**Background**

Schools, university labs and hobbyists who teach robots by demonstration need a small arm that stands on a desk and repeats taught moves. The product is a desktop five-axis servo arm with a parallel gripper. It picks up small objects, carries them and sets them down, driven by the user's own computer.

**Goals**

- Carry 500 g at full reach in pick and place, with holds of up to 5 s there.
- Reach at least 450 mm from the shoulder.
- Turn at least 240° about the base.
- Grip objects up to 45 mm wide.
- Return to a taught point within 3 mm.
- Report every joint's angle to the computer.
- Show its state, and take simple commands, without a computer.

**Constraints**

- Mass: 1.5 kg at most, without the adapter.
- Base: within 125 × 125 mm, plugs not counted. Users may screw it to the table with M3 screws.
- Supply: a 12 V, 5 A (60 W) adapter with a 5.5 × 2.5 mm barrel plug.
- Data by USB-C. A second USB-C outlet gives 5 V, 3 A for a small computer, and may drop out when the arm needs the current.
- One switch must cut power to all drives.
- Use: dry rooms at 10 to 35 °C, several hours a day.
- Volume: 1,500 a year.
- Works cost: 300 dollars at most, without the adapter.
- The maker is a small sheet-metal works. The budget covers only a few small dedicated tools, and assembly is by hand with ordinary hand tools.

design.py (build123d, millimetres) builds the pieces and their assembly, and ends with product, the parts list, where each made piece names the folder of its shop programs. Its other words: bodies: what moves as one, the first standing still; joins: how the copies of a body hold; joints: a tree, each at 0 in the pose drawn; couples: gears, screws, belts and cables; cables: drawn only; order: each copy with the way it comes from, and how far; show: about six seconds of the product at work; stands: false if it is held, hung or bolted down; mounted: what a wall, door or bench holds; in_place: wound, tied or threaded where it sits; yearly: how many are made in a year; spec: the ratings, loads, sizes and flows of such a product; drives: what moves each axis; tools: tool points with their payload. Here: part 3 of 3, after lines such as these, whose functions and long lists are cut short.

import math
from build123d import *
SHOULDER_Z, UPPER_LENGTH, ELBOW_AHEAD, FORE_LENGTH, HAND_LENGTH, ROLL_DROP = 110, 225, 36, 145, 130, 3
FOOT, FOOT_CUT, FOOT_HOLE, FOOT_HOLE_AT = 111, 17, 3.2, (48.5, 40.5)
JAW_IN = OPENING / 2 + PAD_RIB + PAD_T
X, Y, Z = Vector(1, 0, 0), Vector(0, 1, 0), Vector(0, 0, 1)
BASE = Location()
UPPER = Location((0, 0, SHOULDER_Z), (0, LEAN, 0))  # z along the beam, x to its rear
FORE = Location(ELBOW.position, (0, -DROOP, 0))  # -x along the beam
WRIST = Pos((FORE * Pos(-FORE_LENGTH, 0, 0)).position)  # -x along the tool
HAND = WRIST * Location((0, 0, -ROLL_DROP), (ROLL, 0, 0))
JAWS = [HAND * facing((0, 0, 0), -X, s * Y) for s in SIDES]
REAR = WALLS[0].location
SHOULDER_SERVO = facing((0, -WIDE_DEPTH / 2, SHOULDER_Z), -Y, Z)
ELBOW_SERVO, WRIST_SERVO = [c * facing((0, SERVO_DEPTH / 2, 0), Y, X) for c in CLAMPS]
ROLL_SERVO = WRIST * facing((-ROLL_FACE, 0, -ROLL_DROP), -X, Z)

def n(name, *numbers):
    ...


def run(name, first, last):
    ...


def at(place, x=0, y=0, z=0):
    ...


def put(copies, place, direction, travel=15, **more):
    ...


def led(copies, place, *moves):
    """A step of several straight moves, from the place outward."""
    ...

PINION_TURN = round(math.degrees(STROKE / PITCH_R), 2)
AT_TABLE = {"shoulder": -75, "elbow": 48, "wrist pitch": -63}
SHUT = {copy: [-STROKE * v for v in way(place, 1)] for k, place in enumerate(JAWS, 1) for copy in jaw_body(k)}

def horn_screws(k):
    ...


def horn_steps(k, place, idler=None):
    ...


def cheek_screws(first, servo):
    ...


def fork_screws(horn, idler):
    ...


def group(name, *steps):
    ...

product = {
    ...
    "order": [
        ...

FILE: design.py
        put("Cradle-1", BASE, Z), put(run("Cradle screw", 1, 4), BASE, Z), put("Grommet-1", BASE, Z),
        group("display", put("Display board-1", REAR, Z), put("Display pad-1", REAR, Z), put(["Display-1", *n("Button body", 1, 2), *n("Button", 1, 2)], REAR, Z), put("Panel socket-2", REAR, -Z),
              put(n("Display standoff", 1, 2), REAR, Z), put(n("Display screw", 1, 2), REAR, -Z), put("Panel plug-2", REAR, -Z)),
        led("@display", BASE, (-5, 0, 0), (0, 0, -55)), put(n("Display screw", 3, 4), REAR, Z),
        put(["Power switch-1", "Power switch rocker-1"], REAR, Z, 25),
        # The leads hang out of the shell, and are plugged in while the foot lies beside it
        group("foot", put("Foot-1", BASE, Z), put(run("Board standoff", 1, 4), BASE, -Z), put("Controller-1", BASE, Z),
              put([*run("Bus socket", 1, 3), "Panel socket-1", "Power socket-1"], BASE, Z), put(run("Board screw", 1, 4), BASE, Z), put([*run("Bus plug", 1, 3), "Panel plug-1", "Power plug-1"], BASE, Z)),
        led("@foot", BASE, (0, 0, -25), (0, -FOOT, 0)), put(run("Foot screw", 1, 4), BASE, -Z),
        put(["Shoulder servo case-1", "Shoulder servo output-1", "Shoulder servo socket-1", "Shoulder servo top socket-1"], BASE, Z, 40),
        *cheek_screws(5, SHOULDER_SERVO), *horn_steps(2, SHOULDER_SERVO, 1), put("Bus plug-5", BASE, X),
        group("upper arm", put("Upper beam-1", UPPER, Z), put("Yoke-1", UPPER, -Z), put(run("Yoke screw", 1, 4), UPPER, -Z),
              put("Elbow fork-1", UPPER, Z), put(run("Beam screw", 1, 4), UPPER, Z)),
        put("@upper arm", UPPER, Z, 35), *fork_screws(2, 1), {"put": ["Cable tie-1"], "in_place": "tied"}, put("Upper cover-1", UPPER, X),
        group("forearm", put("Forearm beam-1", FORE, Z), put("Servo clamp-1", FORE, X), put(run("Beam screw", 5, 8), FORE, X, 50),
              put("Servo clamp-2", FORE, -X), put(run("Beam screw", 9, 12), FORE, -X, 50),
              put(["Servo case-2", "Servo output-2"], FORE, X, 40), *cheek_screws(13, ELBOW_SERVO), *horn_steps(3, ELBOW_SERVO, 2), put(n("Bus plug", 6, 7), ELBOW_SERVO, -Z),
              put(["Servo case-3", "Servo output-3"], FORE, -X, 40), *cheek_screws(21, WRIST_SERVO), *horn_steps(4, WRIST_SERVO, 3), put(n("Bus plug", 8, 9), WRIST_SERVO, -Z),
              put("Forearm cover-1", FORE, Z)),
        put("@forearm", UPPER, -X, 35), *fork_screws(3, 2),
        group("jaws", put(["Rail-1", *n("Carriage", 1, 2)], HAND, -X),
              put(n("Slider", 1, 2), HAND, -X), put(run("Carriage screw", 1, 8), HAND, -X), put(n("Finger", 1, 2), HAND, -X), put(run("Finger screw", 1, 4), HAND, X),
              put(n("Rack", 1, 2), HAND, X), put(run("Rack screw", 1, 4), HAND, X), put("Pad-1", JAWS[0], -X), put("Pad-2", JAWS[1], -X)),
        *[group(f"seat {k}", put(f"Rail seat-{k}", HAND, X), put(run("Dowel", 2 * k - 1, 2 * k), HAND, X)) for k in (1, 2)],
        group("gripper drive", put(["Small servo case-2", "Small servo output-2"], HAND, X), put("Pinion-1", HAND, -X), put("Centre screw-6", HAND, -X)),
        group("gripper", put("Gripper frame-1", HAND, X), put("@seat 1", HAND, -X), put("@seat 2", HAND, -X), put(run("Seat screw", 1, 4), HAND, X),
              put("@jaws", HAND, -X, 20), put(n("Rail screw", 1, 4), HAND, -X), put(n("Rail screw", 2, 3, 5, 6), HAND, -X, aside=SHUT),
              put("@gripper drive", HAND, X), put(run("Small case screw", 5, 8), HAND, -X)),
        group("wrist", put("Wrist fork-1", WRIST, X), put(["Small servo case-1", "Small servo output-1"], WRIST, X, 60), put(run("Small case screw", 1, 4), WRIST, -X),
              *horn_steps(5, ROLL_SERVO), put("Gripper bracket-1", HAND, -X), put(horn_screws(5), HAND, -X, 35)),
        put("@wrist", WRIST, -X, 35), *fork_screws(4, 3),
        put("@gripper", HAND, -X, 35), put(run("Frame screw", 1, 4), HAND, -X, 55), put(n("Bus plug", 10, 11), WRIST, -Z), put("Bus plug-12", HAND, -Z),
    ],
    "show": [
        {"move": {"base": 60, **AT_TABLE, "wrist roll": 87}, "seconds": 1.4},
        {"move": {"gripper": PINION_TURN}, "seconds": 0.6},
        {"move": {"base": 0, "shoulder": -25, "elbow": 60, "wrist pitch": -35, "wrist roll": 0}, "seconds": 1.1},
        {"move": {"base": -75, **AT_TABLE, "wrist roll": -48}, "seconds": 1.1},
        {"move": {"gripper": 0}, "seconds": 0.6},
        {"move": {"base": 0, "shoulder": 0, "elbow": 0, "wrist pitch": 0, "wrist roll": 0}, "seconds": 1.3},
    ],
    "stands": False,  # at rest it stands alone to 20 degrees; at work its foot is screwed or clamped to the table
    "mounted": ["Foot-1"],
    "spec": {"size": [None, FOOT, None], "grams": 1300, "volts": 12, "watts": 60,
             "loads": [{"on": f"Finger-{k + 1}", "newtons": 2.5, "way": [0, 0, -1], "at": at(jaw, JAW_IN, 0, HAND_LENGTH - 5)} for k, jaw in enumerate(JAWS)]},
}
